**Who it's for and why**
- Forestry services, rescue teams and border patrols need to see ground beyond their line of sight, working on foot from a track or clearing.
- The product is a small electric reconnaissance aeroplane with a pusher propeller and an aimable camera, thrown by hand.
- It is built to order for single customers, 60 a year. Cameras differ between orders, so the camera module must change with hand tools.

**Flight**
- Take-off mass 3 kg, including a camera module of 0.5 kg.
- 75 minutes aloft, cruising on 100 W.
- Speed range 60 to 90 km/h.
- Pull-outs and gusts to 4 g.

**Launch, landing and carrying**
- One person throws it, without a strip or launcher.
- It comes down in a clearing ringed by 15 m trees, in wind up to 5 m/s, fit to fly again. This must also work after the main battery fails.
- Span at most 2.2 m, length at most 1.0 m.
- It comes apart and goes together in the field without tools. No packed piece is longer than 1.1 m.

**Camera**
- It looks straight down, level to either side, and ahead to 40° above the flight line.
- It slews at 100°/s.

**Environment**
- Dry weather, -10 to 40 °C. Skins in the sun reach 60 °C.

**Must accept**
- The field battery: four-cell lithium polymer, 14.8 V, 10 Ah, 116 x 55 x 62 mm, 850 g, with a 60 A plug.
- The standard zoom camera: 30 x 30 x 50 mm, 12 V.

**The maker**
- A light-aircraft and model shop.
- It has no laminating room, and its largest printer takes pieces 380 mm long.

# The design

**What 148 watt-hours allow**

The given pack holds 14.8 V x 10 Ah = 148 Wh, which is 118 W over 75 minutes. Camera, video, modem and autopilot take about 12 W, so 100 W for the propeller just fits. At 3 kg, a glide ratio of 10 and 17 m/s, the air takes 50 W. A drive efficiency of 55% makes that about 91 W. There is no power to waste, so I want a long, plain wing and a slim body.

Two load cases size the structure. One is the 4 g pull-out. The other is touchdown while drifting at 5 m/s. Stopped in 60 mm, that is about 210 m/s², or 21 g.

**A propeller above the boom**

A flying wing of 2.2 m span would be simplest to carry. But its controls sit close behind the centre of gravity, and every customer's camera shifts that point. I want an elevator on a long arm; mine is 580 mm behind. Twin booms would leave room for the propeller between them, but they'd be fixed to wings that must come off, so the tail would need field joints too.

I choose a pod with one low boom, and carry the motor in a raised nacelle. The 254 mm propeller turns at 156 mm above the belly, and its tips pass about 11 mm over the boom. The price is a high thrust line. Tilting the shaft 6° brings it to 51 mm above the centre of gravity. At 16 N of thrust the nose is still pushed down with 16 x 0.051 = 0.8 N m. I estimate that the elevator can give 1.0 N m at 12 m/s, which is a thin margin. The wing's own moment must be added before release; if the elevator falls short, it needs more area.

The motor is an 800 rpm/V outrunner, which gives 0.012 N m per ampere, so 0.36 N m at 30 A. It is 35 mm across and the nacelle ends at 27 mm, so it stands further forward on a laminate bulkhead. A turned 7075 extension shaft carries the hub. The blades fold aft when the motor stops.

**Wings without a mould**

Laminated skins would be lightest, but the shop can't make them. Ribs under film would leave no hard skin for bonded hinges and servo bays. So the skins are PA12, printed in powder: 0.8 mm on the wings, 1.2 mm on the pod. Printing needs no tooling at 60 a year, and it forms ribs, bosses and grooves in the same step. Each hollow needs a way out for the powder. A wing half is 938 mm long, so it takes three panels. The pod halves are 378 mm long, and the nacelle's end becomes a separate cowl.

Carbon tubes do the bending work. At 4 g and 3.35 kg, which is 50 g above my estimate, each wing lifts 66 N about 0.45 m out, or 30 N m. The 12 x 8 mm joiner sees about 225 MPa. Beyond its end the 12 x 10 mm spar carries about 19 N m, at 215 MPa. Both are moderate for carbon tube, which commonly bears 500 MPa or more in bending. Between them, printed blocks at the two ends of an aluminium sleeve pass the load across.

Nylon moves against carbon: 830 mm x 0.0001 x 40 K = 3.3 mm. A spar bonded all along would load the glue and warp the skin. I bond it along the sleeve only, and let it slide 4 mm each way in the ribs beyond.

In the field the wing slides on to the joiner. A steel pin 85 mm behind it takes twist, the servo plug mates blind, and a sprung plunger drops into a tongue. Lifting a grip frees it.

**Tail and controls**

The tailplane can make about 10 N at 90 km/h. Some 0.3 m behind the boom's socket, that is 3 N m, or 40 MPa in a 16 mm aluminium tube with a 0.4 mm wall. The tube weighs only about 20 g, which matters so far aft.

All surfaces hinge on aramid tape bonded into one skin, which has no play. The aileron is the hardest to move: 383 Pa x 0.0137 m² x 0.037 m x 0.3 = 0.06 N m. Its servo gives about 0.14 N m steadily through the linkage, and 0.42 at stall. The tail servos sit in the pod, to keep weight forward, and push 1.8 mm steel rods through the boom. A printed guide keeps the rods from buckling.

**Down between the trees**

A belly landing over 15 m trees at a glide ratio of 10 needs 150 m of approach, so it loses. I use a 1.4 m parachute. With a drag coefficient of 0.8 it sinks at about 6.6 m/s.

It must also open at low airspeed, so nothing may depend on the airflow. The canopy lies on a sprung ejector, held down by the lid. A servo releases the lid's front, and its rear rolls off a bar. The spring starts at about 27 N and gives 0.75 J over 45 mm. A small backup pack feeds the autopilot and the latch if the main pack fails. The bridle loops round the joiner's sleeve, which already carries the wings' load, 132 N at 4 g. But at 90 km/h the open canopy pulls 383 Pa x 1.54 m² x 0.8 = 470 N, so sleeve, bonds and bridle have yet to be sized for that.

Below, the battery bears on foam on the belly hatch. In front of it a plywood frame takes 0.85 kg x 210 = 180 N of drift. The other frames, the servo tray and the latch shelf are 3 mm plywood too, laser-cut and bonded.

**Aiming from the nose**

A ball under the belly would be the first thing to land, so the camera sits in the nose. The whole head rolls, and the ball tilts in a yoke. Roll travels 135° each way; tilt goes 45° up and 90° down. Straight ahead the camera looks along the roll axis, so following a target there takes fast roll. I accept that, because most work is downward.

Both axes use a 100 rpm micro gearmotor with 18 teeth on 66. That gives 164°/s unloaded; I expect 120°/s in use. Steady torque is about 0.03 x 66/18 = 0.11 N m. Torsion springs that take up the backlash use up to 0.04, which leaves 0.07 for seals, wires and imbalance. Roll runs in two 15 x 28 mm bearings and tilt in two 8 x 12 mm ones. The roll shaft, with its gear, and the base are turned aluminium. The tilt axis has turned stainless shafts and gear, the pinions are brass, and the teeth are hobbed. Ten wires pass through the hollow roll shaft and one tilt stub.

**Current and wires**

The pack plugs in at the belly hatch. All its current passes the power board, and the motor's share goes through a 40 A fuse and an external arming plug. The board makes 5 V, 6 V and 12 V. The four control servos have the 6 V rail to themselves, so a stalled control servo can't pull down the autopilot's 5 V.

**Building and opening it**

Frames, trays, motor and boom socket go into the right pod half. The finished tail slides into its socket, then the left half closes the pod. Propeller, parachute bay and equipment plate follow, then the wings and nose. For service, the belly hatch opens on one thumb screw in the pod's right side, and a side cover gives access to the tail linkages. The parachute's liner lifts out to reach motor and controller. The camera head comes off with three screws and a plug.

**Against the brief**

- Take-off mass, 3 kg: missed. Nose 477, battery 850, wings 830, pod 405, tail 150, drive 200, avionics 200 and parachute 190 g make 3.30 kg, before wires, glue, paint and the landing's air bag. The printed wings are the main cause. Behind the spar, away from hinges and servos, film over open ribs must replace their skin; ahead of it the skin must stay as a closed tube against twist, since the spar slides in the ribs. That frees about half of the 0.6 m², or 0.3 m² x 0.8 kg/m² = 0.24 kg, and leaves 3.06 kg plus film, wires, glue, paint and air bag, so pod, tail and ribs must lose the rest; saving and stiffness are to be worked out.
- Camera module, 0.5 kg: not yet shown. The estimate is 477 g, and the finished module is to be weighed. A stainless roll shaft would put it 20 g over. Aluminium saves 8.2 cm³ x 5.2 g/cm³ = 43 g; its teeth may wear sooner. That leaves only 23 g in hand, and the module's wires, glue and paint must come out of it.
- 75 minutes on 100 W: missed by estimate, and to be tested. At 3.30 kg the propeller already takes about 100 W, and wires, glue, paint and air bag come on top. With 12 W of equipment that drains 95% of the pack, before any climb. At 3 kg that falls to 87%, so it hangs on reaching 3 kg.
- 60 to 90 km/h: to be tested. Blade pitch x speed is 152 mm x 10,000 rpm = 91 km/h, so the top end is tight. With 1% left for slip, the blades need more pitch, which costs launch thrust.
- 4 g: tubes sized for 3.35 kg, and to be summed again at the final mass; printed blocks and bonds to be tested.
- Hand launch: to be tested. At a lift coefficient of 1.2 it stalls near 12 m/s, so it needs a hard throw and full power. The hand could follow into the propeller, so a finger must hold down a button in the pod's left side before the autopilot will ready the motor. The motor starts only when the button has been let go, the accelerometers have felt the throw, and 0.3 s more have passed. At 12 m/s the aeroplane is then 12 x 0.3 = 3.6 m away. At a glide ratio of 10 the wait costs 9.81 / 10 x 0.3 = 0.3 m/s.
- Landing, and landing after battery failure: missed by estimate, and to be tested. It comes down at 6.6 m/s with only 6 mm of foam under the battery, and it may touch nose-first on the ball. In 6 mm that is 3,600 m/s², which could crush the pack and start a fire. An air bag under belly and ball must keep the stop within 210 m/s², main battery or not. Its force builds up from nothing, so that takes at least 6.6² / 210 = 0.21 m; it adds mass, and room for it is still to be found. The model below has neither this bag nor the film on the wings yet, and must not be released without them. From treetop height it also drifts 15 / 6.6 x 5 = 11 m, so the buyer must be asked for the smallest clearing.
- Span and length: met, 2.0 m of 2.2 m and 906 mm of 1.0 m.
- Packed pieces: met. A wing half is the longest at 0.95 m, of 1.1 m allowed; the fixed tail makes the body 454 mm wide.
- No field tools: met. The wings lock by hand. A sunk screw in the belly would take a hex key at every battery change, so the hatch has a knurled thumb screw, in the pod's side where it can't meet the ground. It comes right out, so a spare goes in the box.
- Camera angles: met for the line of sight. Tilt reaches 90° down and 45° up, against 40°, and 90° of roll then turns the downward view level to either side. Straight down at wide zoom, the head's lip may shade the picture's rear edge; to be tested. Slewing speed: to be tested.
- Camera change with hand tools: met, with a hex key for three M3 screws.
- Heat and cold: the spar's slip covers 40 K; motor cooling, battery output in the cold, and creep of the sprung lid and its catch at 60 °C are to be tested.
- Given battery and camera: the camera's 30 mm fits between walls 42 mm apart. The pack fits at its given size, but with only 0.5 mm of play lengthwise; its greatest length must be asked for, and the hatch's upstand moved to suit.
- The shop's limits: met, with no laminating and no printed piece over 378 mm, of the printer's 380 mm.
- 60 a year: no moulds needed; assembly hours to be tested on the first batch.

design.py (build123d, millimetres) builds the pieces and their assembly, and ends with product, the parts list, where each made piece names the folder of its shop programs. Its other words: bodies: what moves as one, the first standing still; joins: how the copies of a body hold; joints: a tree, each at 0 in the pose drawn; stops: copies that meet at the end of a range; loops: pins that close a linkage; couples: gears, screws, belts and cables; springs: their two ends; cables: drawn only; order: each copy with the way it comes from, and how far; show: about six seconds of the product at work; yearly: how many are made in a year; spec: the ratings, loads, sizes and flows of such a product; drives: what moves each axis; tools: tool points with their payload; balances: it walks, flies, swims or balances. Part 1 of 5:

FILE: design.py
import functools
import math

from build123d import *


# Small electric observation aeroplane with a pusher propeller. x runs aft from the nose, y to the right wing, z up from the belly.

GLUE, SEAM, LOOSE = 0.15, 0.3, 0.3  # bond line; gap round a lid; play of a pin in a printed hole
PLY, LAMINATE = 3, 2
PILOT, TAPPER_FREE = 1.7, 2.4  # holes for the 2.2 tapping screws
FREE = {1.6: 1.8, 2: 2.2, 2.5: 2.7, 3: 3.2}  # clearance holes for machine screws
DOWEL, PRESS = 2.5, 0.02  # stop, key and drive pins; their holes are reamed so much smaller
SEAT_PLAY = 0.02  # the thin bearings are set in retaining compound, since a press fit would pinch them

# ---- Pod
POD_WALL, LEDGE_WALL, LEDGE = 1.2, 2.5, 3
LAP, LAP_ROOT, LAP_T = 6, 3, 1  # the right half's tongue, bonded inside the left half along the seam
SEAT_WALL, SEAT_RIB = 3.6, 1  # the ribs on both sides of each frame: depth from the outside, thickness
# x, crown, upper widest line (z, half width), waist (upper z, half width, lower z), lower widest line (z, half width), belly, fullness.
# Behind the neck the waist crosses the centre plane, which parts the nacelle from the boom's root.
POD_ROWS = [
    (117, 91, 48.5, 44, 47.5, 44, 46.5, 45.5, 44, 3, 0.55),
    (143, 106, 56, 45.5, 53, 45.5, 50, 47, 45.5, 2.5, 0.55),
    (178, 126, 72, 48, 65, 48, 58, 51, 47.5, 2, 0.56),
    (210, 141, 86, 49.5, 76, 49.5, 64, 52, 48, 1, 0.58),
    (245, 153, 98, 50, 84, 50, 68, 51, 48, 0.5, 0.60),
    (313, 171, 120, 48, 90, 48, 66, 45, 46, 0, 0.61),
    (355, 179, 133, 44, 88, 43, 62, 38, 42, 0, 0.61),
    (397, 182, 143, 37, 80, 33, 60, 33, 34, 0, 0.60),
    (430, 182, 149, 31, 76, 19, 58, 25, 25, 0, 0.58),
    (457, 180, 152, 26.5, 82, 1, 54, 16, 17, 0, 0.56),
    (475, 178.5, 154, 24, 98, -10, 39, 12.5, 12.5, 0, 0.55),
    (495, 176.5, 155, 21.5, 112, -14, 28, 10.5, 10.5, 0, 0.55),
]
POD_FRONT, POD_REAR = POD_ROWS[0][0], POD_ROWS[-1][0]
TOP_HATCH = (236, 402, 37, 31)  # from, to, half widths at both ends
BELLY_HATCH = (136, 321, 33.5, 33.5)
BELLY_SCREW_X, BELLY_SCREW_Z, BELLY_SCREW_Y = 304, 20, (30, 37.2)  # right side; y where the hatch's tab meets the pod's boss, and of the head's seat
THUMB_SCREW = (12, 6, 6, 10, 3)  # length; diameter and height of its collar and of its knurled head
SIDE_COVER, SIDE_SCREWS_X, SIDE_SCREWS_Z = (344.5, 423, 13, 50), (352, 415.5), 37  # x and z of the tail servos' cover, right side
FRONT_FRAME_X, REAR_FRAME_X, BOOM_FRAME_X = 264, 338, 428
INLET_X, INLETS_Z, OUTLETS = 160, (26, 35, 44), (-15, -55)  # cooling air: in behind the nose for the radios, out through the cowl; right side
SCOOP_Z, SCOOP = 117, [(393, 51, 35), (407, 47, 34), (438, 21, 26)]  # x, reach and height of the ram scoop for controller and motor; right side
GILLS_X, GILL_Z, GILL = (456, 465, 474), 147, (26, 5)  # its air leaves beside the motor; right side
PITOT_X, PITOT_Z, PITOT_Y, PITOT_D, PITOT_REACH, PITOT_BEND = 135, 44, 66, 4, 50, 8  # beside the straight part of the nose, right side
PITOT_FOOT, NIPPLE, HOSE_D = (6, 40, 47), (1.6, 4), 2.4  # diameter and ends in y; diameter and length
ARMING_X, ARMING_Z, ARMING_Y = 380, 60, 39  # right side
SWITCH_AT, SWITCH, SWITCH_LEVER, SWITCH_TRAVEL = (403, 18, 68), (12.7, 6.9, 8), (4, 3, 4), 4  # the main switch, sunk in the right side
LAUNCH_AT, LAUNCH_SWITCH = (286, -44, 44), (12, 3.5, 9, 5)  # a finger holds its button down until the throw; left side; width and depth, diameter and height of the button

# ---- Equipment
PLATE_X, PLATE_Z, PLATE_HALF = (144.5, 282), 78, 30
PLATE_SCREWS = [(x, y) for x in (150, 275) for y in (26, -26)]
BATTERY, BATTERY_X, PAD_T = (116, 55, 62), 144, 3  # the pack lies at the front of its bay, which puts the centre of gravity at a third of the mean chord
STRAP_X, STRAP_W, STRAP_T, STRAP_LAP = (164, 250), 16, 1, 10  # the ends overlap by 76, under the pack and so far up each side
BED_X, BED_W, BED_T = (174, 237), 40, 6  # foam between the pack and the belly
REAR_STOP = (28, 2, 36, 16)  # width, thickness, top and length of the gussets
SUPPLY_AT = (298, 13, 40)  # the pack's plug is pushed up here, in the open part of the belly hatch
SUPPLY_CHEEK_Z = 102  # its bracket's cheeks run up the wall to the top of the wing's fairing, which takes the push
WALL_UNITS = {"video": ((170, 42.5, 60), (36, 26, 9)), "modem": ((172, -42.5, 57), (44, 30, 10)), "backup": ((222, -44.5, 53), (45, 17, 12))}  # seat on the pod's wall; size
CONTROLLER_AT, CONTROLLER = (405, 92), (26, 52, 11)
BOX_X, BOX_SIZE, BOX_WALL, BOX_POST = 207, (66, 46, 20), 1.2, (29.5, 19.5)
BOX_Z = PLATE_Z + LAMINATE
CUSHION, CUSHION_AT, AUTOPILOT = (8, 4), (18, 11), (50, 32, 12)
LINER_X, LINER_HALF, LINER_Z, LINER_WALL = (FRONT_FRAME_X + PLY + SEAM, 391), 28, 106, 0.9
LINER_SCREW, LINER_FOOT, BRIDLE_D, BRIDLE_SLOT, BRIDLE_X = (324, 22), 2.2, 2.5, 5, 345
LINER_SLOT_END, EJECTOR_SLOT_END = 277, 311  # pulled aft by the canopy, the bridle's front leg swings down into slots in the liner's floor and the raised ejector
BOARD_T, POWER_BOARD, POWER_HOLES, POWER_Z, POWER_GAP = 1.6, (68, 60), (30, 26), 71, 6
FRONT_PORTS = {"pack +": (18.5, -10), "pack -": (-8, -10), "autopilot": (-9, 12), "telemetry": (9, 12), "modem": (-14, 4.5), "turret": (0, 4.5), "video": (14, 4.5),
               "left aileron": (-14, -3), "latch": (0, -3), "right aileron": (14, -3), "backup": (-17, -9.6)}  # y, and z over the power board's middle
REAR_PORTS = {"motor -": (-6, -23), "motor +": (3.6, -11), "rudder": (-18, -22), "elevator": (-22, -13), "receiver": (-18, 26), "throttle": (-6, 26), "switch": (21, 26)}
XT60, XT60_PITCH = (16, 10, 8), 7.2
FUSE_AT, FUSE_PEG = (11.5, -17.4), 2.4  # the blade fuse's holder

# ---- Parachute: the canopy lies on a sprung ejector, and the lid holds both down. A hook holds the lid's rear and a servo its front.
# Let go, the spring (27 N, 0.75 J) throws the canopy clear at about 2 m/s, whatever the airspeed; the lid rolls off its bar and trails on a lanyard
LID_PIVOT, LID_OPEN, LID_EYE, LID_RIB_Y = (404.5, 182), 110, (372, 177), 12
BAR_R, HOOK_PLAY, HOOK_T, HOOK_W, HOOK_TIP = 7.5, 0.25, 2.2, 14, LID_OPEN - 180
CANOPY_X, CANOPY_W, CANOPY_TOP = 270, 52, [(0, 39), (58, 53), (116, 58)]
LANYARD_D, LANYARD_FOLDS, LANYARD_PITCH, LANYARD_END = 1.5, (14, 88), 9.6, 40  # it lies in three runs on the canopy, between the lid's ribs; folds and end from the canopy's front
EJECTOR_X, EJECTOR_Z, EJECTOR_T, EJECTOR_PLAY, EJECTOR_STROKE, STEM_D = LINER_SCREW[0], 113, 1, 0.8, 45, 6
SPRING_D, SPRING_WIRE, SPRING_COILS, SPRING_FREE, SPRING_LONG, WELL_FLOOR = 22, 1.4, 8, 78, 21, 1.5
LATCH, LATCH_OPEN = (248, 13.2, 127), 80
CATCH_Y, CATCH_W, CATCH_LIP, CATCH_RAMP = -15, 7, (-2.5, 3.5), (5.5, 1.6)  # its peg shows in the lid, and its lip lies on the centre line

# ---- Servos and linkages
SERVO_CASE, SERVO_DOWN, SERVO_AXIS, SERVO_EARS, SERVO_EAR_T = (23, 10, 23), 16, 6, 32.4, 2
SERVO_HOLES = (-19.2, 8.2)
ARM_Z, ARM_T, ARM_HOLES = 10.5, 1.5, (10, 13)
ARM_MID = ARM_Z + ARM_T / 2
HORN_T, HORN_DEPTH, HORN_FOOT = 1.5, 10, (3, 9.5)
LINK_PIN, LINK_HOLE, LINK_LONG, LINK_ROD_AT, LINK_COLLAR = 1.57, 1.6, 13, 8, 3.5
ROD_D, ROD_THREAD = 1.8, (2, 8)
TAPE_W, TAPE_T, TAPE_LONG, HINGE_GAP = 10, 0.3, 368, 0.3  # each surface hinges on aramid tape, bonded flush in one skin, which has no play
AILERON_SLOPE, ELEVATOR_SLOPE, RUDDER_SLOPE = 9.5, 4, 5  # of the skin under the tape

# ---- Wing, in a frame whose y axis runs along the upper skin at the ailerons' hinge
WING_AT, DIHEDRAL, INCIDENCE = (338, 0, 89), 3, 2
WING_THICK, WING_CAMBER, SKIN, EDGE_T = 0.125, 0.03, 0.8, 1  # section
WING_PLAN = [(50, -136, 56), (750, -116, 36), (972, -90, 30)]  # y, leading edge, trailing edge
WING_TIP = [(984, -76, 29.5, 0.11, 0.02, -6.5), (993, -45, 29, 0.11, 0.02, -5.5), (1000, 8, 29, 0.12, 0, -5)]
ROOT_Y, PANEL_JOINTS = 62, (400, 750)  # three panels a side, to fit the printer
RIB_T, RIBS = 1, (265, 335, 470, 680, 830)
SPAR_AT, SPAR_D, SPAR_Y = (-66, -5), 12, (70, 900)
SPAR_SLIP = 4  # nylon grows with heat and carbon doesn't: the spar is bonded along the sleeve only, and may slide so far each way in the ribs beyond
END_RIB_Y = SPAR_Y[1] - 2 * SPAR_SLIP
JOINER_AT, JOINER_D, JOINER_BORE, JOINER_HALF, SLEEVE_D, SLEEVE_LONG, POD_SLEEVE_LONG = (255, 93.3), 12, 8, 200, 13, 138.5, 123
INCIDENCE_AT, PLUG_AT, PLUG = (340, 85.5), (305, 87.5), (16, 10, 8)
INCIDENCE_BUSH, PLUG_FLOAT = (5.5, 4.03, 10), 0.6  # the pin takes the wing's twist, and the socket floats in soft silicone
LOCK_X, LOCK_Y, LOCK_Z, GRIP, GRIP_STALK = 279, 56, 103, (13, 5.6, 3.5), (4.4, 10)
TONGUE_Z, TONGUE_TIP, TONGUE_RAMP = (86, 92.5), 47, (6.5, 3.7)  # the lock is a captive spring plunger: the ramp on the wing's tongue runs under its tip and lifts it, and it drops into the tongue's hole
LOCK_D, LOCK_STEM, LOCK_TIP_Z, LOCK_LIFT, LOCK_SPRING_Z, LOCK_WIRE, LOCK_COILS, LOCK_FREE = 4, 2, 89.3, 3.5, (94.5, 101.5), 0.4, 5, 8.5
PANEL_DOWEL = (-16, -4.8)
AILERON_Y, AILERON_DEPTH, AILERON_UP, AILERON_DOWN = (550, 920), 0.2, 20, 12
AILERON_ROD_Y, WING_SERVO_X, AILERON_ARM = 600, -35, 15.5
COVER_X, COVER_Y, COVER_T = (-23.5, 13), (-37, 14), 1.2
COVER_SCREWS = [(x, y) for x in (-19, 8.5) for y in (-33.5, 10.5)]

# ---- Boom and tail
BOOM_Z, BOOM_D, BOOM_WALL, BOOM_X = 10.5, 16, 0.4, (430, 800)
SOCKET_D, SOCKET_END, CROSS_SCREW_X, CROSS_HOLE, GUIDES_X = 18, 515, 440, 2.1, (515, 625, 735)
TAIL_Z, TAIL_ROOT, TAIL_SPAR_X, TAIL_SPAR_D, TAIL_SPAR_HALF = 6.5, 12, 826, 4, 150  # the spar is bonded in the cone and the root ribs only, and slides in the ribs beyond
TAIL_INCIDENCE, TAIL_KEY_X, TAIL_KEY = -1.5, 795, (2, 44)  # the key passes through boom, cone and both tailplanes
TAIL_ROWS = [(0, 782, 869, 0.12), (22, 786, 869.5, 0.095), (205, 817, 873, 0.1), (218, 826, 873, 0.11), (224, 844, 873, 0.13), (227, 862, 873, 0.2)]
FIN_ROWS = [(14, 772, 875, 0.09), (60, 809, 890.5, 0.1), (82, 835, 897.5, 0.11), (103, 866, 904, 0.13), (111, 885, 906, 0.16), (114, 896, 905, 0.22)]
CONE = [(764, 8.9), (775, 9.2), (853, 9.2), (860, 7.8), (866, 5), (869, 2)]
ELEVATOR_X, ELEVATOR_HALF, ELEVATOR_THROW, ELEVATOR_ARM, ELEVATOR_DROP = 849, 186, 20, 10.9, 2.4  # hinged in the lower skin
RUDDER_AT, RUDDER_SWEEP, RUDDER_THROW, RUDDER_ARM = (853, -2.8, 20.5), 20, 25, 12.3  # hinged in the left skin
RUDDER_HORN_AT, RUDDER_TAPE_SPAN = 7.5, (2, 78)
ELEVATOR_ROD_Y, ELEVATOR_SERVO_X, RUDDER_SERVO_X, RUDDER_ROD_Z, RUDDER_ROD_BENDS = -0.5, 401, 368, 13.5, (806, 836)
ELEVATOR_ROD_Z, TRAY_Y, RUDDER_ROD_Y = TAIL_Z - ELEVATOR_DROP + ELEVATOR_ARM, ELEVATOR_ROD_Y - ARM_MID, ELEVATOR_ROD_Y + ARM_T / 2 + LINK_COLLAR

# ---- Propeller drive, along x from the motor's mounting face
PROP_AT, PROP_POSE, COWL_D, COWL_LIP = (536, 0, 156), 168, 27, 5
THRUST_ANGLE = 6  # the shaft dips forward, which brings the high motor's thrust to 51 from the centre of gravity
LEADS_Z, GUARD_Z, GUARD_X, GUARD_APRON = 21.9, 19.5, (-5, -45), (13, 50)  # the phase leads lie in a duct over the bell; length and slope of its apron
MOTOR_D, MOTOR_LONG, MOTOR_SHAFT, MOTOR_HOLES = 35, 36, (5, 22), [(9.5, 0), (-9.5, 0), (0, 12.5), (0, -12.5)]  # M3 on a 19 x 25 cross
HUB_X, HUB_T, HUB_D, HUB_EAR, HUB_BORE = 48, 8, 26, (22.5, 14), 6
DRIVE_PIN_Z, DRIVE_HOLE = -5.3, 2.6  # the pin stands opposite the set screws, and balances them
SET_SCREWS_X = (11, 18)
BLADE_PIVOT, BLADE_ROOT, BLADE_PIN, PROP_PITCH = 18, 8, 3, 152  # 10 x 6 inch
BLADE_BOLT = 19
BLADE_ROWS = [(24, 7, 0.7), (31, 11, 0.42), (45, 18, 0.21), (65, 25, 0.13), (88, 30, 0.1), (107, 31, 0.08), (120, 26, 0.08), (127, 14, 0.11)]  # radius, chord, thickness
SPINNER, SPINNER_R = [(0, 11.5), (11.5, 5.2), (14, 0)], (32, 7)
TOMMY, TOMMY_AT, TOMMY_LEAN = (2.5, 3.5), (3.5, 10.2), 24  # the tommy holes' diameter and depth; their place and radius; they lean so as to start square to the dome

# ---- Camera turret, from the ball's centre
NOSE, BALL_R, BALL_WALL, BALL_HALF, WINDOW_X = (44, 0, 47), 44, 1.5, 32.5, -31
ROLL_POSE, TILT_POSE, ROLL_HALF, TILT_UP, TILT_DOWN = -25, -44, 135, 45, 90
BEZEL_T, (GASKET_T, GASKET_GAP), COLLAR_D, BEZEL_SCREWS, BALL_MOUTH = 2, (1.5, 1), 4.4, [(y, z) for y in (-13, 13) for z in (-24, 24)], (20.5, -20, 17)
CAMERA, CAMERA_X, CAMERA_SCREWS_X, WINDOW = (50, 30, 30), -28.5, (-12, 8), (26, 1)
SIDE_WALL, TILT_BEARING, TILT_BEARING_Y, TILT_SEAL = (21, 22.6), (8, 12, 3.5), 22.8, (10, 14, 2)
CUP_D, CUP_LIP, CUP_FLANGE, TILT_PLATE = 16, 10.5, 18, (18, 15, 1.5)
BARREL_LIP, BARREL_END, BARREL_WALL, BARREL_SCREWS = 13, 70, 1.4, [(22, -17), (22, 17)]
YOKE_T, YOKE_Y, YOKE_X, YOKE_HALF, YOKE_END_R, YOKE_BEND_R, YOKE_CABLE_X = 2.5, 34, 51, 20, 13, 2.5, 41
GROMMET, CABLE_SEAL = (4, 6, 8.5), (5.6, 3, 4)  # bore, groove, flanges; outside before it is squeezed, bore, length
STUB_D, STUB_FLANGE, STUB_SCREW_R, STUB_BORE, STUB_END = 10, (20, 1.5), 7.5, 5.1, 21.5
MODULE, PINION_TEETH, GEAR_TEETH, BACKLASH, PINION_W = 0.5, 18, 66, 0.05, 4
GEAR_CENTRES = MODULE * (PINION_TEETH + GEAR_TEETH) / 2
TILT_GEAR_Y, TILT_STOP_R, ROLL_STOP_R, STOP_PIN = (28.8, 32), 19, 29, 12
# A torsion spring on each axis keeps all teeth, the gear motor's too, on one flank: 17 to 38 N mm in roll, 21 to 36 in tilt.
PRELOAD_WIRE, PRELOAD_PITCH, PRELOAD_TURNS, PRELOAD_TIP, TILT_PEG = 0.7, 0.75, 5, 3, 180
ROLL_COIL, TILT_COIL = (15.5, 375), (11.3, 240)  # radius, and how far it is wound up
ROLL_GEAR_X, ROLL_PILOT, ROLL_BORE, ROLL_SCREW_R, ROLL_END = (59, 62.5), 12, 10, 11, 91
ROLL_BEARING, ROLL_BEARINGS_X = (15, 28, 7), (63.5, 79.5)  # 6902, with light seals
BASE_BOSS_X, BASE_WEB, BASE_END, BASE_SPIGOT, BASE_RIM, BASE_FLANGE, BASE_BOSS = (63.5, 87), (65.5, 68), 82, 80, 72, 83, 31.5
RING_X, RING_D, RING_SPIGOT, RING_DEEP = 70.8, 87, 84, 10
RING_SCREW_X, RING_SCREWS, KEY_X, KEYWAY = 78, (30, 150, 270), 75, (2.6, 1.2)
TURRET_BOARD_X, TURRET_BOARD, TURRET_BOARD_HOLES = 83, (38, 17, 4), [(-29, -15), (29, -15)]  # outer and inner radius, top
TURRET_PORTS = {"pod": (0, -33), "ball": (0, -21), "motor": (22, -5), "encoder": (-23, -5)}

# ---- Gear motor N20
N20_W = 12  # width
N20_H = 10  # thickness over the flats
N20_GEARS = 9  # gearbox length
N20_CAN = 15  # motor length behind the gearbox
N20_BACK = 27  # length behind the front, terminals or encoder included
N20_SHAFT = 3  # shaft diameter
N20_FLAT = 2.5  # shaft over its flat
N20_SHAFT_L = 10  # shaft length from the front
N20_BOSS = 4  # boss round the shaft, diameter
N20_BOSS_H = 0.8  # boss height
N20_APART = 9  # the two M1.6 threads, centre to centre
N20_ENCODER = 0  # width of the encoder's board, 0 without
N20_SCREWS = (-N20_APART / 2, N20_APART / 2)

ADD, CUT, KEEP = Mode.ADD, Mode.SUBTRACT, Mode.INTERSECT
X, Y, Z = Vector(1, 0, 0), Vector(0, 1, 0), Vector(0, 0, 1)
SIDE_VIEW = Plane((0, 0, 0), (1, 0, 0), (0, -1, 0))  # sketches in x and z


# ---------------------------------------------------------------- Features

def polar(r, angle):
    return r * math.cos(math.radians(angle)), r * math.sin(math.radians(angle))


def place(origin, z, x=None):
    return Plane(origin=origin, z_dir=z, x_dir=x).location


def point(frame, *xyz):
    return (frame * Pos(*xyz)).position


def way(frame, direction):
    return point(frame, *direction) - frame.position


def pad(x, y, z, mode=ADD, at=Pos()):
    """A block between two values on each axis."""
    with Locations(at * Pos(sum(x) / 2, sum(y) / 2, sum(z) / 2)):
        Box(abs(x[1] - x[0]), abs(y[1] - y[0]), abs(z[1] - z[0]), mode=mode)


def pocket(x, y, z, at=Pos()):
    pad(x, y, z, CUT, at)


def boss(d, a, b, mode=ADD, at=Pos()):
    """A round from point a to point b."""
    a, b = Vector(a), Vector(b)
    with Locations(at * place((a + b) / 2, b - a)):
        Cylinder(d / 2, (b - a).length, mode=mode)


def bore(d, a, b, at=Pos()):
    boss(d, a, b, CUT, at)


def mouth(d, a, inward, size=0.5):
    """The lead-in of a bore."""
    with Locations(place(a, inward)):
        Cone(d / 2 + size, d / 2 - 0.1, size + 0.1, align=(Align.CENTER, Align.CENTER, Align.MIN), mode=CUT)


def prism(corners, axis, span, mode=ADD, radius=0, at=Pos()):
    """An outline in the other two coordinates, extruded along the axis."""
    plane, along = {"x": (Plane.YZ.offset(span[0]), X), "y": (SIDE_VIEW.offset(-span[0]), Y), "z": (Plane.XY.offset(span[0]), Z)}[axis]
    with BuildSketch(Plane(at * plane.location)) as outline:
        Polygon(*corners, align=None)
        if radius:
            fillet(outline.vertices(), radius)
    extrude(outline.sketch, amount=span[1] - span[0], dir=way(at, along), mode=mode)


def turned(profile, mode=ADD):
    """A profile of (x, radius), revolved about X."""
    with BuildSketch() as half:
        Polygon(*profile, align=None)
    revolve(half.sketch, Axis.X, mode=mode)


def teeth(count, span):
    """Involute spur teeth about X, with one tooth on +Y."""
    pitch = MODULE * count / 2
    base, root, tip = pitch * math.cos(math.radians(20)), pitch - 1.25 * MODULE, pitch + MODULE
    involute = lambda r: math.tan(a := math.acos(min(base / r, 1))) - a
    half = lambda r: math.degrees((math.pi * MODULE / 2 - BACKLASH) / (2 * pitch) + involute(pitch) - involute(r))
    with BuildSketch(Plane.YZ.offset(span[0])) as wheel:
        with BuildLine():
            for k in range(count):
                flank = lambda side, n=k: [polar(r, 360 * n / count + side * half(r)) for r in (root, pitch, tip)]
                ThreePointArc(*flank(-1))
                Line(flank(-1)[2], flank(1)[2])
                ThreePointArc(*flank(1))
                Line(flank(1)[0], flank(-1, k + 1)[0])
        make_face()
    extrude(wheel.sketch, amount=span[1] - span[0], dir=X)


def left(part):
    with BuildPart() as mirrored:
        add(part.mirror(Plane.XZ))
    return mirrored.part


# ---------------------------------------------------------------- Skin of the pod

def between(rows, x):
    """The row at x, on curves that pass through the given rows and never overshoot them."""
    rates = [[(v - u) / (b[0] - a[0]) for u, v in zip(a, b)] for a, b in zip(rows, rows[1:])]
    slopes = [rates[0], *([2 * p * q / (p + q) if p * q > 0 else 0 for p, q in zip(a, b)] for a, b in zip(rates, rates[1:])), rates[-1]]
    k = min(max(sum(r[0] <= x for r in rows) - 1, 0), len(rows) - 2)
    h = rows[k + 1][0] - rows[k][0]
    t = (x - rows[k][0]) / h
    return [(1 + 2 * t) * (1 - t) ** 2 * a + t * (1 - t) ** 2 * h * p + t * t * (3 - 2 * t) * b + t * t * (t - 1) * h * q for a, b, p, q in zip(rows[k], rows[k + 1], slopes[k], slopes[k + 1])]


def pod_spans(x, wall):
    """The right half of the section at x, from crown to belly: five cubic spans in (y, z)."""
    row = between(POD_ROWS, x)
    thick = [wall * math.hypot(1, (b - a) / 8) for a, b in zip(between(POD_ROWS, x - 4), between(POD_ROWS, x + 4))]
    _, top, zu, wu, za, ww, zb, zl, wl, belly, k = row
    pinch = min(max((wu - ww) / 25, 0), 1)
    top, wu, ww, wl, belly, za, zb = top - thick[1], wu - thick[3], ww - thick[5], wl - thick[8], belly + thick[9], za + pinch * thick[4], zb - pinch * thick[6]
    return [[(0, top), (k * wu, top), (wu, zu + k * (top - zu)), (wu, zu)],
            [(wu, zu), (wu, zu - 0.5 * (zu - za)), (ww, za + 0.3 * (zu - za)), (ww, za)],
            [(ww, za), (ww, (2 * za + zb) / 3), (ww, (za + 2 * zb) / 3), (ww, zb)],
            [(ww, zb), (ww, zb - 0.3 * (zb - zl)), (wl, zl + 0.5 * (zb - zl)), (wl, zl)],
            [(wl, zl), (wl, zl - k * (zl - belly)), (k * wl, belly), (0, belly)]]


def pod_section(x, wall=0.0, whole=False):
    """The section at x. A half section is closed well beyond the centre plane."""
    spans = pod_spans(x, wall)
    edges = [Edge.make_bezier(*[(x, y, z) for y, z in span]) for span in spans]
    if whole:
        return Wire(edges + [Edge.make_bezier(*[(x, -y, z) for y, z in span[::-1]]) for span in spans[::-1]])
    top, belly = spans[0][0][1], spans[-1][-1][1]
    back = [(x, 0, belly), (x, -30, belly - 5 + 2 * wall), (x, -30, top + 5 - 2 * wall), (x, 0, top)]
    return Wire(edges + [Edge.make_line(a, b) for a, b in zip(back, back[1:])])


@functools.cache
def pod_body(wall=0.0, whole=False):
    """The right half of the pod, or the whole of it ahead of the neck; with a wall, the room inside."""
    stations = [POD_FRONT + (POD_REAR - POD_FRONT) * k / 27 for k in range(24 if whole else 28)]
    loft_ = Solid.make_loft([pod_section(x, wall, whole) for x in stations])
    return loft_ if whole else loft_.split(Plane.XZ, keep=Keep.BOTTOM)


def pod_half_width(x, z):
    curve = [[sum(w * p[i] for w, p in zip(((1 - t) ** 3, 3 * t * (1 - t) ** 2, 3 * t * t * (1 - t), t ** 3), span)) for i in (0, 1)] for span in pod_spans(x, 0) for t in (k / 60 for k in range(60))]
    return min(curve, key=lambda p: abs(p[1] - z))[0]


def nacelle_section(x, wall, at_x):
    """The nacelle's outline at x, both sides, set up at at_x."""
    upper, lower = [Edge.make_bezier(*[(at_x, y, z) for y, z in span]) for span in pod_spans(x, wall)[:2]]
    lo, hi = 0.0, 1.0
    for _ in range(40):
        lo, hi = ((lo + hi) / 2, hi) if lower.position_at((lo + hi) / 2).Y > 0 else (lo, (lo + hi) / 2)
    lower = lower.trim(0, lo)
    return Wire([upper, lower, lower.mirror(Plane.XZ), upper.mirror(Plane.XZ)])


def hatch_outline(hatch, grow):
    x0, x1, front, rear = hatch
    return [(x0 - grow, -front - grow), (x1 + grow, -rear - grow), (x1 + grow, rear + grow), (x0 - grow, front + grow)]


HATCH_HEIGHTS = {TOP_HATCH: [(225, 114), (412, 150), (412, 200), (225, 200)], BELLY_HATCH: [(129, -10), (330, -10), (330, 36), (129, 36)]}


def hatch_zone(hatch, grow, wall=None):
    """All that lies over a hatch, or only its part outside the given wall."""
    with BuildPart() as zone:
        if hatch == SIDE_COVER:
            x0, x1, z0, z1 = hatch
            prism([(x0 - grow, z0 - grow), (x1 + grow, z0 - grow), (x1 + grow, z1 + grow), (x0 - grow, z1 + grow)], "y", (10, 60), radius=7 + grow)
        else:
            prism(hatch_outline(hatch, grow), "z", (-20, 210), radius=7 + grow)
            prism(HATCH_HEIGHTS[hatch], "y", (-60, 60), KEEP)
        if wall:
            add(pod_body(wall, True), mode=CUT)
    return zone.part


# ---------------------------------------------------------------- Skin of the flying surfaces

def foil_heights(s, chord, thick, camber):
    """Height of the camber line and half thickness at the fraction s of the chord: a four-digit section with a blunt trailing edge."""
    half = 5 * thick * chord * (0.2969 * math.sqrt(s) - 0.126 * s - 0.3516 * s ** 2 + 0.2843 * s ** 3 - 0.1036 * s ** 4) + EDGE_T / 2 * s
    return camber * chord * (1 - ((s - 0.4) / (0.4 if s < 0.4 else 0.6)) ** 2), half


def foil(y, x0, x1, thick, camber=0.0, z0=0.0, wall=0.0):
    """A section across Y; with a wall, the room inside it."""
    chord, last = x1 - x0, 1.0
    while wall and foil_heights(last, chord, thick, camber)[1] < wall + 0.3:
        last -= 0.002

    def spot(t, side):
        middle, half = foil_heights(last * t * t, chord, thick, camber)
        return Vector(x0 + chord * last * t * t, y, z0 + middle + side * half)

    edges = []
    for side in (1, -1):
        spots = [spot(0, side) + X * wall]
        for t in (k / 10 for k in range(1, 11)):
            along = (spot(t, side) - spot(t - 0.001, side)).normalized()
            spots.append(spot(t, side) + Vector(along.Z, 0, -along.X) * side * wall)
        ways = [Z * side * (spots[1].Z - spots[0].Z) * side, (spots[-1] * 3 - spots[-2] * 4 + spots[-3]) / 2]
        edges.append(Edge.make_spline(spots, ways, parameters=list(range(11)), scale=False))
    return Wire([edges[0], Edge.make_line(edges[0] @ 1, edges[1] @ 1), edges[1]])


def wing_row(y):
    """The wing's section at y, lowered so that the upper skin passes through the frame's y axis."""
    a, b = WING_PLAN[:2] if y <= WING_PLAN[1][0] else WING_PLAN[1:]
    x0, x1 = (u + (v - u) * (y - a[0]) / (b[0] - a[0]) for u, v in zip(a[1:], b[1:]))
    return y, x0, x1, WING_THICK, WING_CAMBER, -sum(foil_heights(-x0 / (x1 - x0), x1 - x0, WING_THICK, WING_CAMBER))


def wing_heights(x, y):
    _, x0, x1, thick, camber, z0 = wing_row(y)
    middle, half = foil_heights((x - x0) / (x1 - x0), x1 - x0, thick, camber)
    return z0 + middle, half


@functools.cache
def wing_body(wall=0.0):
    rows = [wing_row(y) for y in (WING_PLAN[0][0] + wall, 225, 450, *(r[0] for r in WING_PLAN[1:]))]
    tip = [(WING_TIP[0][0] - 2, *WING_TIP[0][1:])] if wall else WING_TIP
    return Solid.make_loft([foil(*row, wall=wall) for row in rows + tip], ruled=True)


def wing_frame(side):
    return Pos(WING_AT) * Rot(side * DIHEDRAL, 0, 0) * Rot(0, INCIDENCE, 0)


def root_section(y, swell=0.0, wall=0.0):
    """The wing's root section, upright at y, and swollen toward the pod."""
    _, x0, x1, thick, camber, z0 = wing_row(ROOT_Y)
    rise = ROOT_Y * math.tan(math.radians(DIHEDRAL))
    return foil(0, x0 - swell, x1 + 1.5 * swell, thick + swell / 110, camber, z0, wall).moved(Pos(WING_AT) * Pos(0, y, rise) * Rot(0, INCIDENCE, 0))


def fairing_body(wall=0.0):
    return Solid.make_loft([root_section(y, swell, wall) for y, swell in ((24 + wall, 5), (44, 3), (54, 1), (ROOT_Y - wall, 0))], ruled=True)


def surface_body(rows, wall=0.0, z0=0.0):
    return Solid.make_loft([foil(*row, z0=z0, wall=wall) for row in rows], ruled=True)


def hinge_wedge(throw, grow=0.0):
    """What a control surface may fill behind its hinge line, seen along it; the bevel lets it swing away from the taped skin."""
    front = HINGE_GAP + grow
    return [(front, 0), (front, 20), (90, 20), (90, -20), (front + 20 * math.tan(math.radians(throw)), -20)]


def tape_ledge(frame, span, mode=ADD):
    """Thickens the skin under a hinge tape."""
    pad((-TAPE_W / 2 - 1.5, TAPE_W / 2 + 1.5), span, (-TAPE_T / 2 - 1, 5), mode, frame)


def tape_bed(frame, span):
    pocket((-TAPE_W / 2 - LOOSE, TAPE_W / 2 + LOOSE), span, (-TAPE_T / 2, 5), frame)


def horn_slot(frame, depth=HORN_DEPTH + GLUE):
    """The bonded foot of a horn whose hole is the frame's origin."""
    pocket((HORN_FOOT[0] - GLUE, HORN_FOOT[1] + GLUE), (0, depth), (-HORN_T / 2 - GLUE, HORN_T / 2 + GLUE), frame)


# ---------------------------------------------------------------- Frames of reference

WING = {side: wing_frame(side) for side in (1, -1)}
AIRFRAME = WING[1].inverse()  # the airframe, seen from the right wing
TAIL = Pos(ELEVATOR_X, 0, ELEVATOR_ROD_Z) * Rot(0, TAIL_INCIDENCE, 0) * Pos(-ELEVATOR_X, 0, -ELEVATOR_ROD_Z)
AILERON = Pos(0, 0, -AILERON_DEPTH)  # a hinge's y axis is its line, and z points out of the taped skin
ELEVATOR = Pos(ELEVATOR_X, 0, TAIL_Z - ELEVATOR_DROP) * Rot(180, 0, 0)
RUDDER = Pos(RUDDER_AT) * Rot(0, RUDDER_SWEEP, 0) * Rot(90, 0, 0)
AILERON_TAPE, ELEVATOR_TAPE, RUDDER_TAPE = (frame * Rot(0, slope, 0) for frame, slope in ((AILERON, AILERON_SLOPE), (ELEVATOR, ELEVATOR_SLOPE), (RUDDER, RUDDER_SLOPE)))
TURRET = Pos(NOSE)
ROLL = TURRET * Rot(ROLL_POSE, 0, 0)
BALL = ROLL * Rot(0, TILT_POSE, 0)
MOTOR = Pos(PROP_AT) * Rot(0, -THRUST_ANGLE, 0) * Pos(-HUB_X - HUB_T / 2, 0, 0)
ROTOR = MOTOR * Rot(PROP_POSE, 0, 0)


def underside(x):
    middle, half = wing_heights(x, AILERON_ROD_Y)
    return middle - half


COVER_SLOPE = math.degrees(math.atan2(underside(WING_SERVO_X + COVER_X[1]) - underside(WING_SERVO_X + COVER_X[0]), COVER_X[1] - COVER_X[0]))
WING_SERVO_Z = COVER_T + LOOSE + SERVO_CASE[1] / 2


def cover_frame(side=1):
    return Pos(WING_SERVO_X, side * AILERON_ROD_Y, underside(WING_SERVO_X)) * Rot(0, -COVER_SLOPE, 0)


def aileron_horn(side=1):
    return AILERON * place((0, side * AILERON_ROD_Y, -AILERON_ARM), -Y, X)


ELEVATOR_HORN = place((ELEVATOR_X, ELEVATOR_ROD_Y, ELEVATOR_ROD_Z), Y, X)
RUDDER_HORN = RUDDER * place((0, RUDDER_HORN_AT, -RUDDER_ARM), -Y, X)
RUDDER_BALL = point(RUDDER_HORN, 0, 0, HORN_T / 2 + LINK_COLLAR)
RUDDER_ROD = [Vector(RUDDER_SERVO_X + LINK_ROD_AT, RUDDER_ROD_Y, RUDDER_ROD_Z), Vector(RUDDER_ROD_BENDS[0], RUDDER_ROD_Y, RUDDER_ROD_Z),
              Vector(RUDDER_ROD_BENDS[1], RUDDER_BALL.Y, RUDDER_BALL.Z), RUDDER_BALL - X * LINK_ROD_AT]
RUDDER_ROD_R = 8
TAIL_KEY_AT = point(TAIL, TAIL_KEY_X, 0, TAIL_Z)
SPRING_Z = EJECTOR_Z - EJECTOR_T - SPRING_LONG
STEM_Z = SPRING_Z - WELL_FLOOR - EJECTOR_STROKE
BATTERY_TOP, PACK_END = PLATE_Z - PAD_T, BATTERY_X + BATTERY[0]
BED_Z = BATTERY_TOP - BATTERY[2] - BED_T
SUPPLY, SWITCH_SEAT = place(SUPPLY_AT, -Z, Y), place(SWITCH_AT, Y, Z)
SIDE_SEATS = [(x, round(pod_half_width(x, SIDE_SCREWS_Z) - 2.2, 1), SIDE_SCREWS_Z) for x in SIDE_SCREWS_X]
COWL_SCREW = (POD_REAR - COWL_LIP / 2, PROP_AT[2])
STOP_ANGLE = ROLL_HALF + 2 * math.degrees(math.asin(DOWEL / 2 / ROLL_STOP_R))


# ---------------------------------------------------------------- Pod

FRAME_SEATS = [(BATTERY_X - PLY, (38, 78)), (FRONT_FRAME_X, (40, 128)), (REAR_FRAME_X, (8, 133)), (BOOM_FRAME_X, (12, 50))]  # x, and the heights between which the ribs run
LAP_RUNS = [((POD_FRONT + RING_DEEP + SEAM, TOP_HATCH[0] - LEDGE - SEAM), (80, 190)), ((416, 477), (22, 190)), ((BELLY_HATCH[1] + LEDGE + SEAM, BOOM_FRAME_X - 2), (-1, 10))]  # crown, neck and keel
HOOK_R, SEAM_DOWEL = BAR_R + HOOK_PLAY, Vector(LID_PIVOT[0], 0, LID_PIVOT[1] - 4.5)


def frame_seats():
    """A groove for each frame. The motor's bulkhead bears on a flange in front, which takes the thrust."""
    with BuildPart() as ribs:
        for x, z in FRAME_SEATS:
            pad((x - GLUE - SEAT_RIB, x - GLUE), (10, 60), z)
            pad((x + PLY + GLUE, x + PLY + GLUE + SEAT_RIB), (10, 60), z)
        pad((-2.5, 0), (-1, 40), (-40, 40), at=MOTOR)
        pad((LAMINATE + GLUE, LAMINATE + GLUE + 0.8), (-1, 40), (-40, 40), at=MOTOR)
        pocket((-3, 1), (-2, 7), (0, 41), MOTOR)  # the motor's leads
        add(pod_body(SEAT_WALL), mode=CUT)
        bore(MOTOR_D + 1.5, (-3, 0, 0), (1, 0, 0), MOTOR)
    return ribs.part


def lead_guard():
    """The floor of the duct that keeps the phase leads off the motor's bell."""
    run, drop = polar(*GUARD_APRON)
    with BuildPart() as guard:
        with BuildSketch(Plane(MOTOR * SIDE_VIEW.offset(1).location)):
            with BuildLine():
                FilletPolyline((GUARD_X[0], GUARD_Z), (GUARD_X[1], GUARD_Z), (GUARD_X[1] - run, GUARD_Z - drop), radius=8)
            trace(line_width=1)
        extrude(amount=40, dir=Y)
    return guard.part


def lid_bar():
    """The lid's hook rolls round it between two cheeks. It also backs the seam where the bridle pulls over the rim."""
    (x, z), cheek = LID_PIVOT, HOOK_W / 2 + LOOSE
    with BuildPart() as bar:
        boss(2 * BAR_R, (x, -1, z), (x, cheek, z))
        boss(2 * (HOOK_R + HOOK_T), (x, cheek, z), (x, cheek + 2, z))
    return bar.part


def pod_room():
    """The room inside the right half, less the seats, lugs and ledges that stand in it."""
    with BuildPart() as room:
        add(pod_body(POD_WALL))
        for hatch in HATCH_HEIGHTS:
            add(hatch_zone(hatch, LEDGE, LEDGE_WALL), mode=CUT)
        for feature in (frame_seats(), lead_guard(), lid_bar()):
            add(feature, mode=CUT)
        pocket((POD_FRONT - 1, POD_FRONT + RING_DEEP), (-1, 60), (-5, 120))  # seat of the nose ring
        pocket((POD_REAR - 15, POD_REAR + 1), (-1, 30), (-5, 60))  # seat of the boom socket
        pocket((BOOM_FRAME_X + PLY + GLUE, POD_REAR), (-1, 8), (-5, 4.5))  # its saddle on the keel
        pocket((LOCK_X - 7.5, LOCK_X + 7.5), (TONGUE_TIP - 1.5, 60), (TONGUE_Z[0] - 1.5, TONGUE_Z[1] + 1.5))  # round the tip of the wing's tongue
        for x, y in PLATE_SCREWS[::2]:
            prism([(y - 3, BOX_Z), (60, BOX_Z), (60, BOX_Z + 13), (y - 3, BOX_Z + 6)], "x", (x - 3, x + 3), CUT)
            prism([(y - 2, BOX_Z + 1), (60, BOX_Z + 1), (60, BOX_Z + 42), (y - 2, BOX_Z + 5)], "x", (x - 2.6, x - 1.2), CUT)  # spreads the battery's weight up the wall
        (x, y), top = LINER_SCREW, LINER_Z - LINER_FOOT
        prism([(y - 3, top), (60, top), (60, top - 22), (y - 3, top - 6.5)], "x", (x - 2.5, x + 2.5), CUT)
    return room.part


def plug_window(y, gap=GLUE, at=Pos()):
    pocket((PLUG_AT[0] - PLUG[0] / 2 - gap, PLUG_AT[0] + PLUG[0] / 2 + gap), y, (PLUG_AT[1] - PLUG[2] / 2 - gap, PLUG_AT[1] + PLUG[2] / 2 + gap), at)


def fairing_room():
    with BuildPart() as room:
        add(fairing_body(POD_WALL))
        for (x, z), d in ((JOINER_AT, SLEEVE_D + 4), (INCIDENCE_AT, INCIDENCE_BUSH[0] + 3.5)):
            bore(d, (x, 0, z), (x, ROOT_Y, z))
        pocket((LOCK_X - 7.5, LOCK_X + 7.5), (0, ROOT_Y), (TONGUE_Z[0] - 2, 120))
        plug_window((0, ROOT_Y), PLUG_FLOAT + 1.2)
        add(pod_body(), mode=CUT)
    return room.part


@functools.cache
def pod_half():
    """What both halves of the pod share, on the right side."""
    with BuildPart() as openings:
        for hatch in HATCH_HEIGHTS:
            add(hatch_zone(hatch, -LEDGE))
        add(lid_bar(), mode=CUT)
    with BuildPart() as half:
        add(pod_body())
        add(fairing_body())
        boss(9, (LOCK_X, LOCK_Y, TONGUE_Z[1]), (LOCK_X, LOCK_Y, LOCK_Z))
        add(fairing_room(), mode=CUT)
        add(pod_room(), mode=CUT)
        for hatch in HATCH_HEIGHTS:
            add(hatch_zone(hatch, 0, POD_WALL + GLUE), mode=CUT)
        add(openings.part, mode=CUT)
        bore(3 + 2 * GLUE, SEAM_DOWEL - Y, SEAM_DOWEL + Y * 6.2)
        bore(RING_SPIGOT + 2 * GLUE, (POD_FRONT - 1, 0, NOSE[2]), (POD_FRONT + RING_DEEP + 0.01, 0, NOSE[2]))
        for angle in RING_SCREWS[::2]:
            bore(6.4, (RING_SCREW_X, *polar(40, angle)), (RING_SCREW_X, *polar(52, angle)), TURRET)
        bore(SOCKET_D + 2 * GLUE, (BOOM_FRAME_X, 0, BOOM_Z), (POD_REAR + 1, 0, BOOM_Z))
        for x, y in PLATE_SCREWS[::2]:
            bore(PILOT, (x, y, BOX_Z), (x, y, BOX_Z + 10))
        bore(PILOT, (*LINER_SCREW, LINER_Z), (*LINER_SCREW, LINER_Z - 12))
        bore(SLEEVE_D + 2 * GLUE, (JOINER_AT[0], 30, JOINER_AT[1]), (JOINER_AT[0], ROOT_Y, JOINER_AT[1]))
        bore(4 + LOOSE, (INCIDENCE_AT[0], ROOT_Y - 13, INCIDENCE_AT[1]), (INCIDENCE_AT[0], ROOT_Y, INCIDENCE_AT[1]))
        bore(INCIDENCE_BUSH[0] + 2 * GLUE, (INCIDENCE_AT[0], ROOT_Y - INCIDENCE_BUSH[2], INCIDENCE_AT[1]), (INCIDENCE_AT[0], ROOT_Y, INCIDENCE_AT[1]))
        pocket((LOCK_X - 6.3, LOCK_X + 6.3), (TONGUE_TIP - SEAM, ROOT_Y), (TONGUE_Z[0] - SEAM, TONGUE_Z[1] + GLUE))  # the wing's tongue
        bore(LOCK_D + LOOSE, (LOCK_X, LOCK_Y, 70), (LOCK_X, LOCK_Y, LOCK_SPRING_Z[1]))  # the plunger goes in from below
        bore(LOCK_STEM + LOOSE, (LOCK_X, LOCK_Y, LOCK_SPRING_Z[1]), (LOCK_X, LOCK_Y, LOCK_Z))
        plug_window((ROOT_Y - PLUG[1], ROOT_Y), PLUG_FLOAT)
        bore(6, (PLUG_AT[0], 40, PLUG_AT[1]), (PLUG_AT[0], ROOT_Y, PLUG_AT[1]))
        for x, z in ((228, 90), (292, 88.5), (324, 86.5), (362, 83.5)):  # powder leaves the fairing
            bore(5, (x, ROOT_Y - 3, z), (x, ROOT_Y, z))
    return half.part


def wall_seat(name):
    """A flat on the pod's right wall, for a unit that is taped there."""
    (x, y, z), (length, high, _) = WALL_UNITS[name]
    with BuildPart() as seat:
        pad((x - length / 2 + 4, x + length / 2 - 4), (abs(y), 60), (z - high / 2 + 3, z + high / 2 - 3))
        add(pod_body(POD_WALL / 2, True), mode=KEEP)
    return seat.part


def lap_run(x, z, wide, wall):
    """A strip along the seam in the right half, from the given wall to the inside of the lap."""
    with BuildPart() as run:
        pad(x, (-1, wide), z)
        add(pod_body(wall), mode=KEEP)
        add(pod_body(POD_WALL + GLUE + LAP_T), mode=CUT)
    return run.part


def scoop_body(wall):
    with BuildPart() as scoop:
        for x, reach, high in SCOOP:
            with BuildSketch(Plane.YZ.offset(x)):
                with Locations((0, SCOOP_Z)):
                    RectangleRounded(2 * (reach - wall), high - 2 * wall, 8 - wall)
        loft()
        pocket((SCOOP[0][0] - 1, SCOOP[-1][0] + 1), (-60, 10), (0, 200))
    return scoop.part


def right_fittings():
    """What stands on the inside of the right wall: the seats of the main switch and the probe, and the bracket of the pack's plug."""
    (x, y, z), (wide, deep, high) = SUPPLY_AT, XT60
    with BuildPart() as fittings:
        pad((-SWITCH[0] / 2 - 3, SWITCH[0] / 2 + 3), (-SWITCH[1] / 2 - 3.2, SWITCH[1] / 2 + 3.2), (3, 30), at=SWITCH_SEAT)
        boss(PITOT_FOOT[0] + 3, (PITOT_X, PITOT_FOOT[1], PITOT_Z), (PITOT_X, 60, PITOT_Z))
        prism([(y - wide / 2 - 1.5, z + 1), (60, z + 1), (60, SUPPLY_CHEEK_Z), (pod_half_width(x, SUPPLY_CHEEK_Z) - SEAT_WALL, SUPPLY_CHEEK_Z),
               (y + wide / 2 + 1.5, z + deep + 1.5), (y - wide / 2 - 1.5, z + deep + 1.5)], "x", (x - high / 2 - 1.5, x + high / 2 + 1.5))
        pocket((x - high / 2, x + high / 2), (y + wide / 2 + 1.5, 61), (z + 2.2, SUPPLY_CHEEK_Z + 1))
        pocket((-wide / 2 - GLUE, wide / 2 + GLUE), (-high / 2 - GLUE, high / 2 + GLUE), (-deep, 0), SUPPLY)
        pocket((2 - wide / 2, wide / 2 - 2), (-2.5, 2.5), (-deep - 2, 0), SUPPLY)
        add(pod_body(POD_WALL / 2, True), mode=KEEP)
    return fittings.part

def make_pod_right():
    with BuildPart() as hood:
        add(scoop_body(0))
        add(pod_body(POD_WALL / 2), mode=CUT)
    with BuildPart() as rim:
        add(hatch_zone(SIDE_COVER, LEDGE, LEDGE_WALL))
        for (x, y, z), edge in zip(SIDE_SEATS, SIDE_COVER):
            pad(sorted((x + math.copysign(3, x - edge), edge)), (y - 7.5, 60), (z - 3, z + 3))
        add(pod_body(POD_WALL / 2, True), mode=KEEP)
    with BuildPart() as opening:
        add(hatch_zone(SIDE_COVER, -LEDGE))
        for (x, y, z), edge in zip(SIDE_SEATS, SIDE_COVER):
            pocket(sorted((x + math.copysign(3, x - edge), edge)), (0, y - POD_WALL), (z - 3, z + 3))
    with BuildPart() as pod:
        add(pod_half())
        add(rim.part)
        add(hatch_zone(SIDE_COVER, 0, POD_WALL + GLUE), mode=CUT)
        add(opening.part, mode=CUT)
        for x, y, z in SIDE_SEATS:
            bore(PILOT, (x, y - 8, z), (x, y, z))
        wall_y = pod_half_width(ARMING_X + XT60[0] / 2, ARMING_Z) - 1
        pad((ARMING_X - 9.5, ARMING_X + 9.5), (wall_y - 5, wall_y), (ARMING_Z - 5.5, ARMING_Z + 5.5))
        pocket((ARMING_X - 8 - GLUE, ARMING_X + 8 + GLUE), (25, 50), (ARMING_Z - 4 - GLUE, ARMING_Z + 4 + GLUE))
        add(right_fittings())
        bore(PITOT_FOOT[0] + 2 * GLUE, (PITOT_X, 35, PITOT_Z), (PITOT_X, 55, PITOT_Z))
        pocket((-SWITCH[0] / 2 - GLUE, SWITCH[0] / 2 + GLUE), (-SWITCH[1] / 2 - GLUE, SWITCH[1] / 2 + GLUE), (0, SWITCH[2]), SWITCH_SEAT)
        pocket((-SWITCH_TRAVEL - LOOSE, SWITCH_TRAVEL + LOOSE), (-SWITCH_LEVER[1] / 2 - LOOSE, SWITCH_LEVER[1] / 2 + LOOSE), (0, 30), SWITCH_SEAT)
        with BuildSketch(Plane(SWITCH_SEAT).offset(SWITCH[2] + POD_WALL)):  # a dish, so that the throwing hand can't move the lever
            RectangleRounded(16, 11, 3)
        extrude(amount=20, mode=CUT)
        add(wall_seat("video"))
        for z in INLETS_Z:  # slanted into the airflow
            bore(7, (INLET_X + 11, pod_half_width(INLET_X, z) - 7, z), (INLET_X - 11, pod_half_width(INLET_X, z) + 6, z))
        add(hood.part)
        add(scoop_body(POD_WALL), mode=CUT)
        with BuildSketch(SIDE_VIEW.offset(-12)):
            with Locations(*[(x, GILL_Z) for x in GILLS_X]):
                SlotOverall(*GILL, rotation=90)
        extrude(amount=-30, mode=CUT)
        for x, z in LAP_RUNS:
            add(lap_run(x, z, LAP_ROOT, POD_WALL / 2))
            add(left(lap_run(x, z, LAP, POD_WALL + GLUE)))
        bore(5, (CROSS_SCREW_X, 9.5, BOOM_Z), (CROSS_SCREW_X, 30, BOOM_Z))
        bore(TAPPER_FREE, (COWL_SCREW[0], 15, COWL_SCREW[1]), (COWL_SCREW[0], 30, COWL_SCREW[1]))
        bore(4.6, (COWL_SCREW[0], 21.8, COWL_SCREW[1]), (COWL_SCREW[0], 30, COWL_SCREW[1]))
        add(belly_lug())
        bore(FREE[3], (BELLY_SCREW_X, BELLY_SCREW_Y[0] - 1, BELLY_SCREW_Z), (BELLY_SCREW_X, 60, BELLY_SCREW_Z))
        bore(THUMB_SCREW[1] + 2 * LOOSE, (BELLY_SCREW_X, BELLY_SCREW_Y[1], BELLY_SCREW_Z), (BELLY_SCREW_X, 60, BELLY_SCREW_Z))
    return pod.part


def belly_lug():
    """The battery hatch's thumb screw passes through it from the side."""
    with BuildPart() as lug:
        boss(9, (BELLY_SCREW_X, BELLY_SCREW_Y[0], BELLY_SCREW_Z), (BELLY_SCREW_X, 60, BELLY_SCREW_Z))
        add(pod_body(POD_WALL / 2, True), mode=KEEP)
    return lug.part


def make_pod_left():
    with BuildPart() as trap:  # keeps the boom screw's nut from turning
        boss(7.5, (CROSS_SCREW_X, SOCKET_D / 2 + GLUE, BOOM_Z), (CROSS_SCREW_X, 30, BOOM_Z))
        x, y, z = LAUNCH_AT
        pad((x - 8, x + 8), (-y, 60), (z - 8, z + 8))  # seat of the launch switch
        add(pod_body(POD_WALL / 2, True), mode=KEEP)
        prism([(CROSS_SCREW_X + u, BOOM_Z + v) for u, v in (polar(2.5, 60 * k) for k in range(6))], "y", (0, SOCKET_D / 2 + 2), CUT)
        bore(2.4, (CROSS_SCREW_X, 0, BOOM_Z), (CROSS_SCREW_X, SOCKET_D / 2 + 3, BOOM_Z))
    with BuildPart() as pod:
        add(pod_half())
        add(trap.part)
        bore(LAUNCH_SWITCH[2] + 2 * LOOSE, (x, -y - 1, z), (x, 60, z))
        for name in ("modem", "backup"):
            add(wall_seat(name))
    return left(pod.part)


def hatch_skin(hatch):
    with BuildPart() as skin:
        add(hatch_zone(hatch, -SEAM, POD_WALL))
        add(pod_body(0.0, True), mode=KEEP)
    return skin.part


CATCH_X, LIP_Z = (LATCH[0] - CATCH_W / 2, LATCH[0] + CATCH_W / 2), LATCH[2] + ARM_Z


def make_top_hatch():
    (x, z), (eye_x, eye_z) = LID_PIVOT, LID_EYE
    with BuildPart() as under:
        with BuildSketch(SIDE_VIEW):  # the hook reaches under the bar, and has left it when the lid is fully open
            with Locations(LID_PIVOT):
                Circle(HOOK_R + HOOK_T)
                Circle(HOOK_R, mode=CUT)
                Polygon((0, 0), polar(20, HOOK_TIP), (20, 20), (0, 20), align=None, mode=CUT)
        extrude(amount=HOOK_W / 2, both=True)
        prism([(eye_x - 6, eye_z + 4), (eye_x - 2.5, eye_z - 3.5), (eye_x + 2.5, eye_z - 3.5), (x - HOOK_R + 0.5, z - 5.5), (x - HOOK_R - 1, z)], "y", (-1.5, 1.5))
        bore(2.5, (eye_x, -2, eye_z), (eye_x, 2, eye_z))  # the lanyard's eye
        for y in (-LID_RIB_Y, LID_RIB_Y):  # bear on the canopy
            prism([*((CANOPY_X + u, EJECTOR_Z + v) for u, v in CANOPY_TOP), (CANOPY_X + CANOPY_TOP[-1][0], 190), (CANOPY_X, 190)], "y", (y - 0.75, y + 0.75))
        pad((CATCH_X[0] - 1.5, CATCH_X[1] + 1.5), (CATCH_Y - 3, CATCH_LIP[0]), (LIP_Z + 6, 170))  # the catch's socket
        add(pod_body(POD_WALL / 2, True), mode=KEEP)
    with BuildPart() as slot:
        pad((CATCH_X[0] - GLUE, CATCH_X[1] + GLUE), (CATCH_Y - 1.5 - GLUE, CATCH_LIP[0] + 1), (LIP_Z, 170))
        add(pod_body(POD_WALL + 0.4, True), mode=KEEP)
        pad((CATCH_X[0] - GLUE, CATCH_X[1] + GLUE), (CATCH_Y - 1.5 - GLUE, CATCH_Y + 1.5 + GLUE), (LIP_Z, 170))
    with BuildPart() as lid:
        add(hatch_skin(TOP_HATCH))
        add(under.part)
        add(slot.part, mode=CUT)
    return lid.part


def make_hatch_catch():
    """The latch servo's arm swings in from behind, and its ramp draws the lid down. It slides in the lid's socket, and is bonded there with the lid latched."""
    foot, (run, drop), post = LIP_Z - 3.2, CATCH_RAMP, CATCH_LIP[0] - 4
    with BuildPart() as catch:
        prism([(post, foot), (CATCH_LIP[0], foot), (CATCH_LIP[0], 170), (CATCH_Y - 1.5, 170), (CATCH_Y - 1.5, LIP_Z + 6)], "x", CATCH_X)
        prism([(CATCH_X[0], foot), (LATCH[0] + 1.5 + run, foot), (LATCH[0] + 1.5 + run, LIP_Z - drop), (LATCH[0] + 1.5, LIP_Z), (CATCH_X[0], LIP_Z)], "y", CATCH_LIP)
        prism([(CATCH_X[0], foot), (CATCH_X[0] + 2, foot), (CATCH_X[0], foot + 2)], "y", (CATCH_Y, CATCH_LIP[1]), CUT)  # rides down past the front ledge
        add(pod_body(POD_WALL + 0.8, True), mode=KEEP)
        pad(CATCH_X, (CATCH_Y - 1.5, CATCH_Y + 1.5), (LIP_Z + 6, 170))
        add(pod_body(0.0, True), mode=KEEP)
    return catch.part


def make_ejector_spring():
    return tube(SPRING_D, SPRING_D - 2 * SPRING_WIRE, SPRING_LONG)


def bridle_slot(end):
    """The way of the bridle's front leg, from the front frame aft."""
    half = BRIDLE_SLOT / 2
    prism([(FRONT_FRAME_X, -half), (end, -half), (end, half), (FRONT_FRAME_X, half)], "z", (LINER_Z - 1, 190), CUT, 2)


def make_ejector():
    """The canopy's floor. Its stem runs in the liner, and a washer on the stem keeps it in the aircraft."""
    inset, floor, under = LINER_WALL + EJECTOR_PLAY, LINER_Z + LINER_WALL, EJECTOR_Z - EJECTOR_T
    x0, x1 = LINER_X[0] + inset, LINER_X[1] - inset
    with BuildPart() as ejector:
        with BuildSketch(Plane.XY.offset(floor)):
            with Locations(((x0 + x1) / 2, 0)):
                RectangleRounded(x1 - x0, 2 * (LINER_HALF - inset), 3)
        extrude(amount=EJECTOR_Z - floor)
        offset(amount=-EJECTOR_T, openings=ejector.faces().sort_by(Axis.Z)[0])
        for side in (-1, 1):
            pad((x0, x1), (side * (SPRING_D / 2 + 1), side * (SPRING_D / 2 + 2.5)), (floor, under))
        boss(SPRING_D - 2 * SPRING_WIRE - 2 * LOOSE, (EJECTOR_X, 0, under - 1.5), (EJECTOR_X, 0, under))  # centres the spring
        boss(STEM_D, (EJECTOR_X, 0, STEM_Z), (EJECTOR_X, 0, under))
        chamfer(ejector.edges().sort_by(Axis.Z)[0], 0.4)
        bore(2.3, (EJECTOR_X, 0, STEM_Z), (EJECTOR_X, 0, STEM_Z + 10.5))
        for x, y in (*LINER_SCREWS, (BRIDLE_X, 0)):
            bore(5.5, (x, y, floor), (x, y, EJECTOR_Z))
        bridle_slot(EJECTOR_SLOT_END)
    return ejector.part
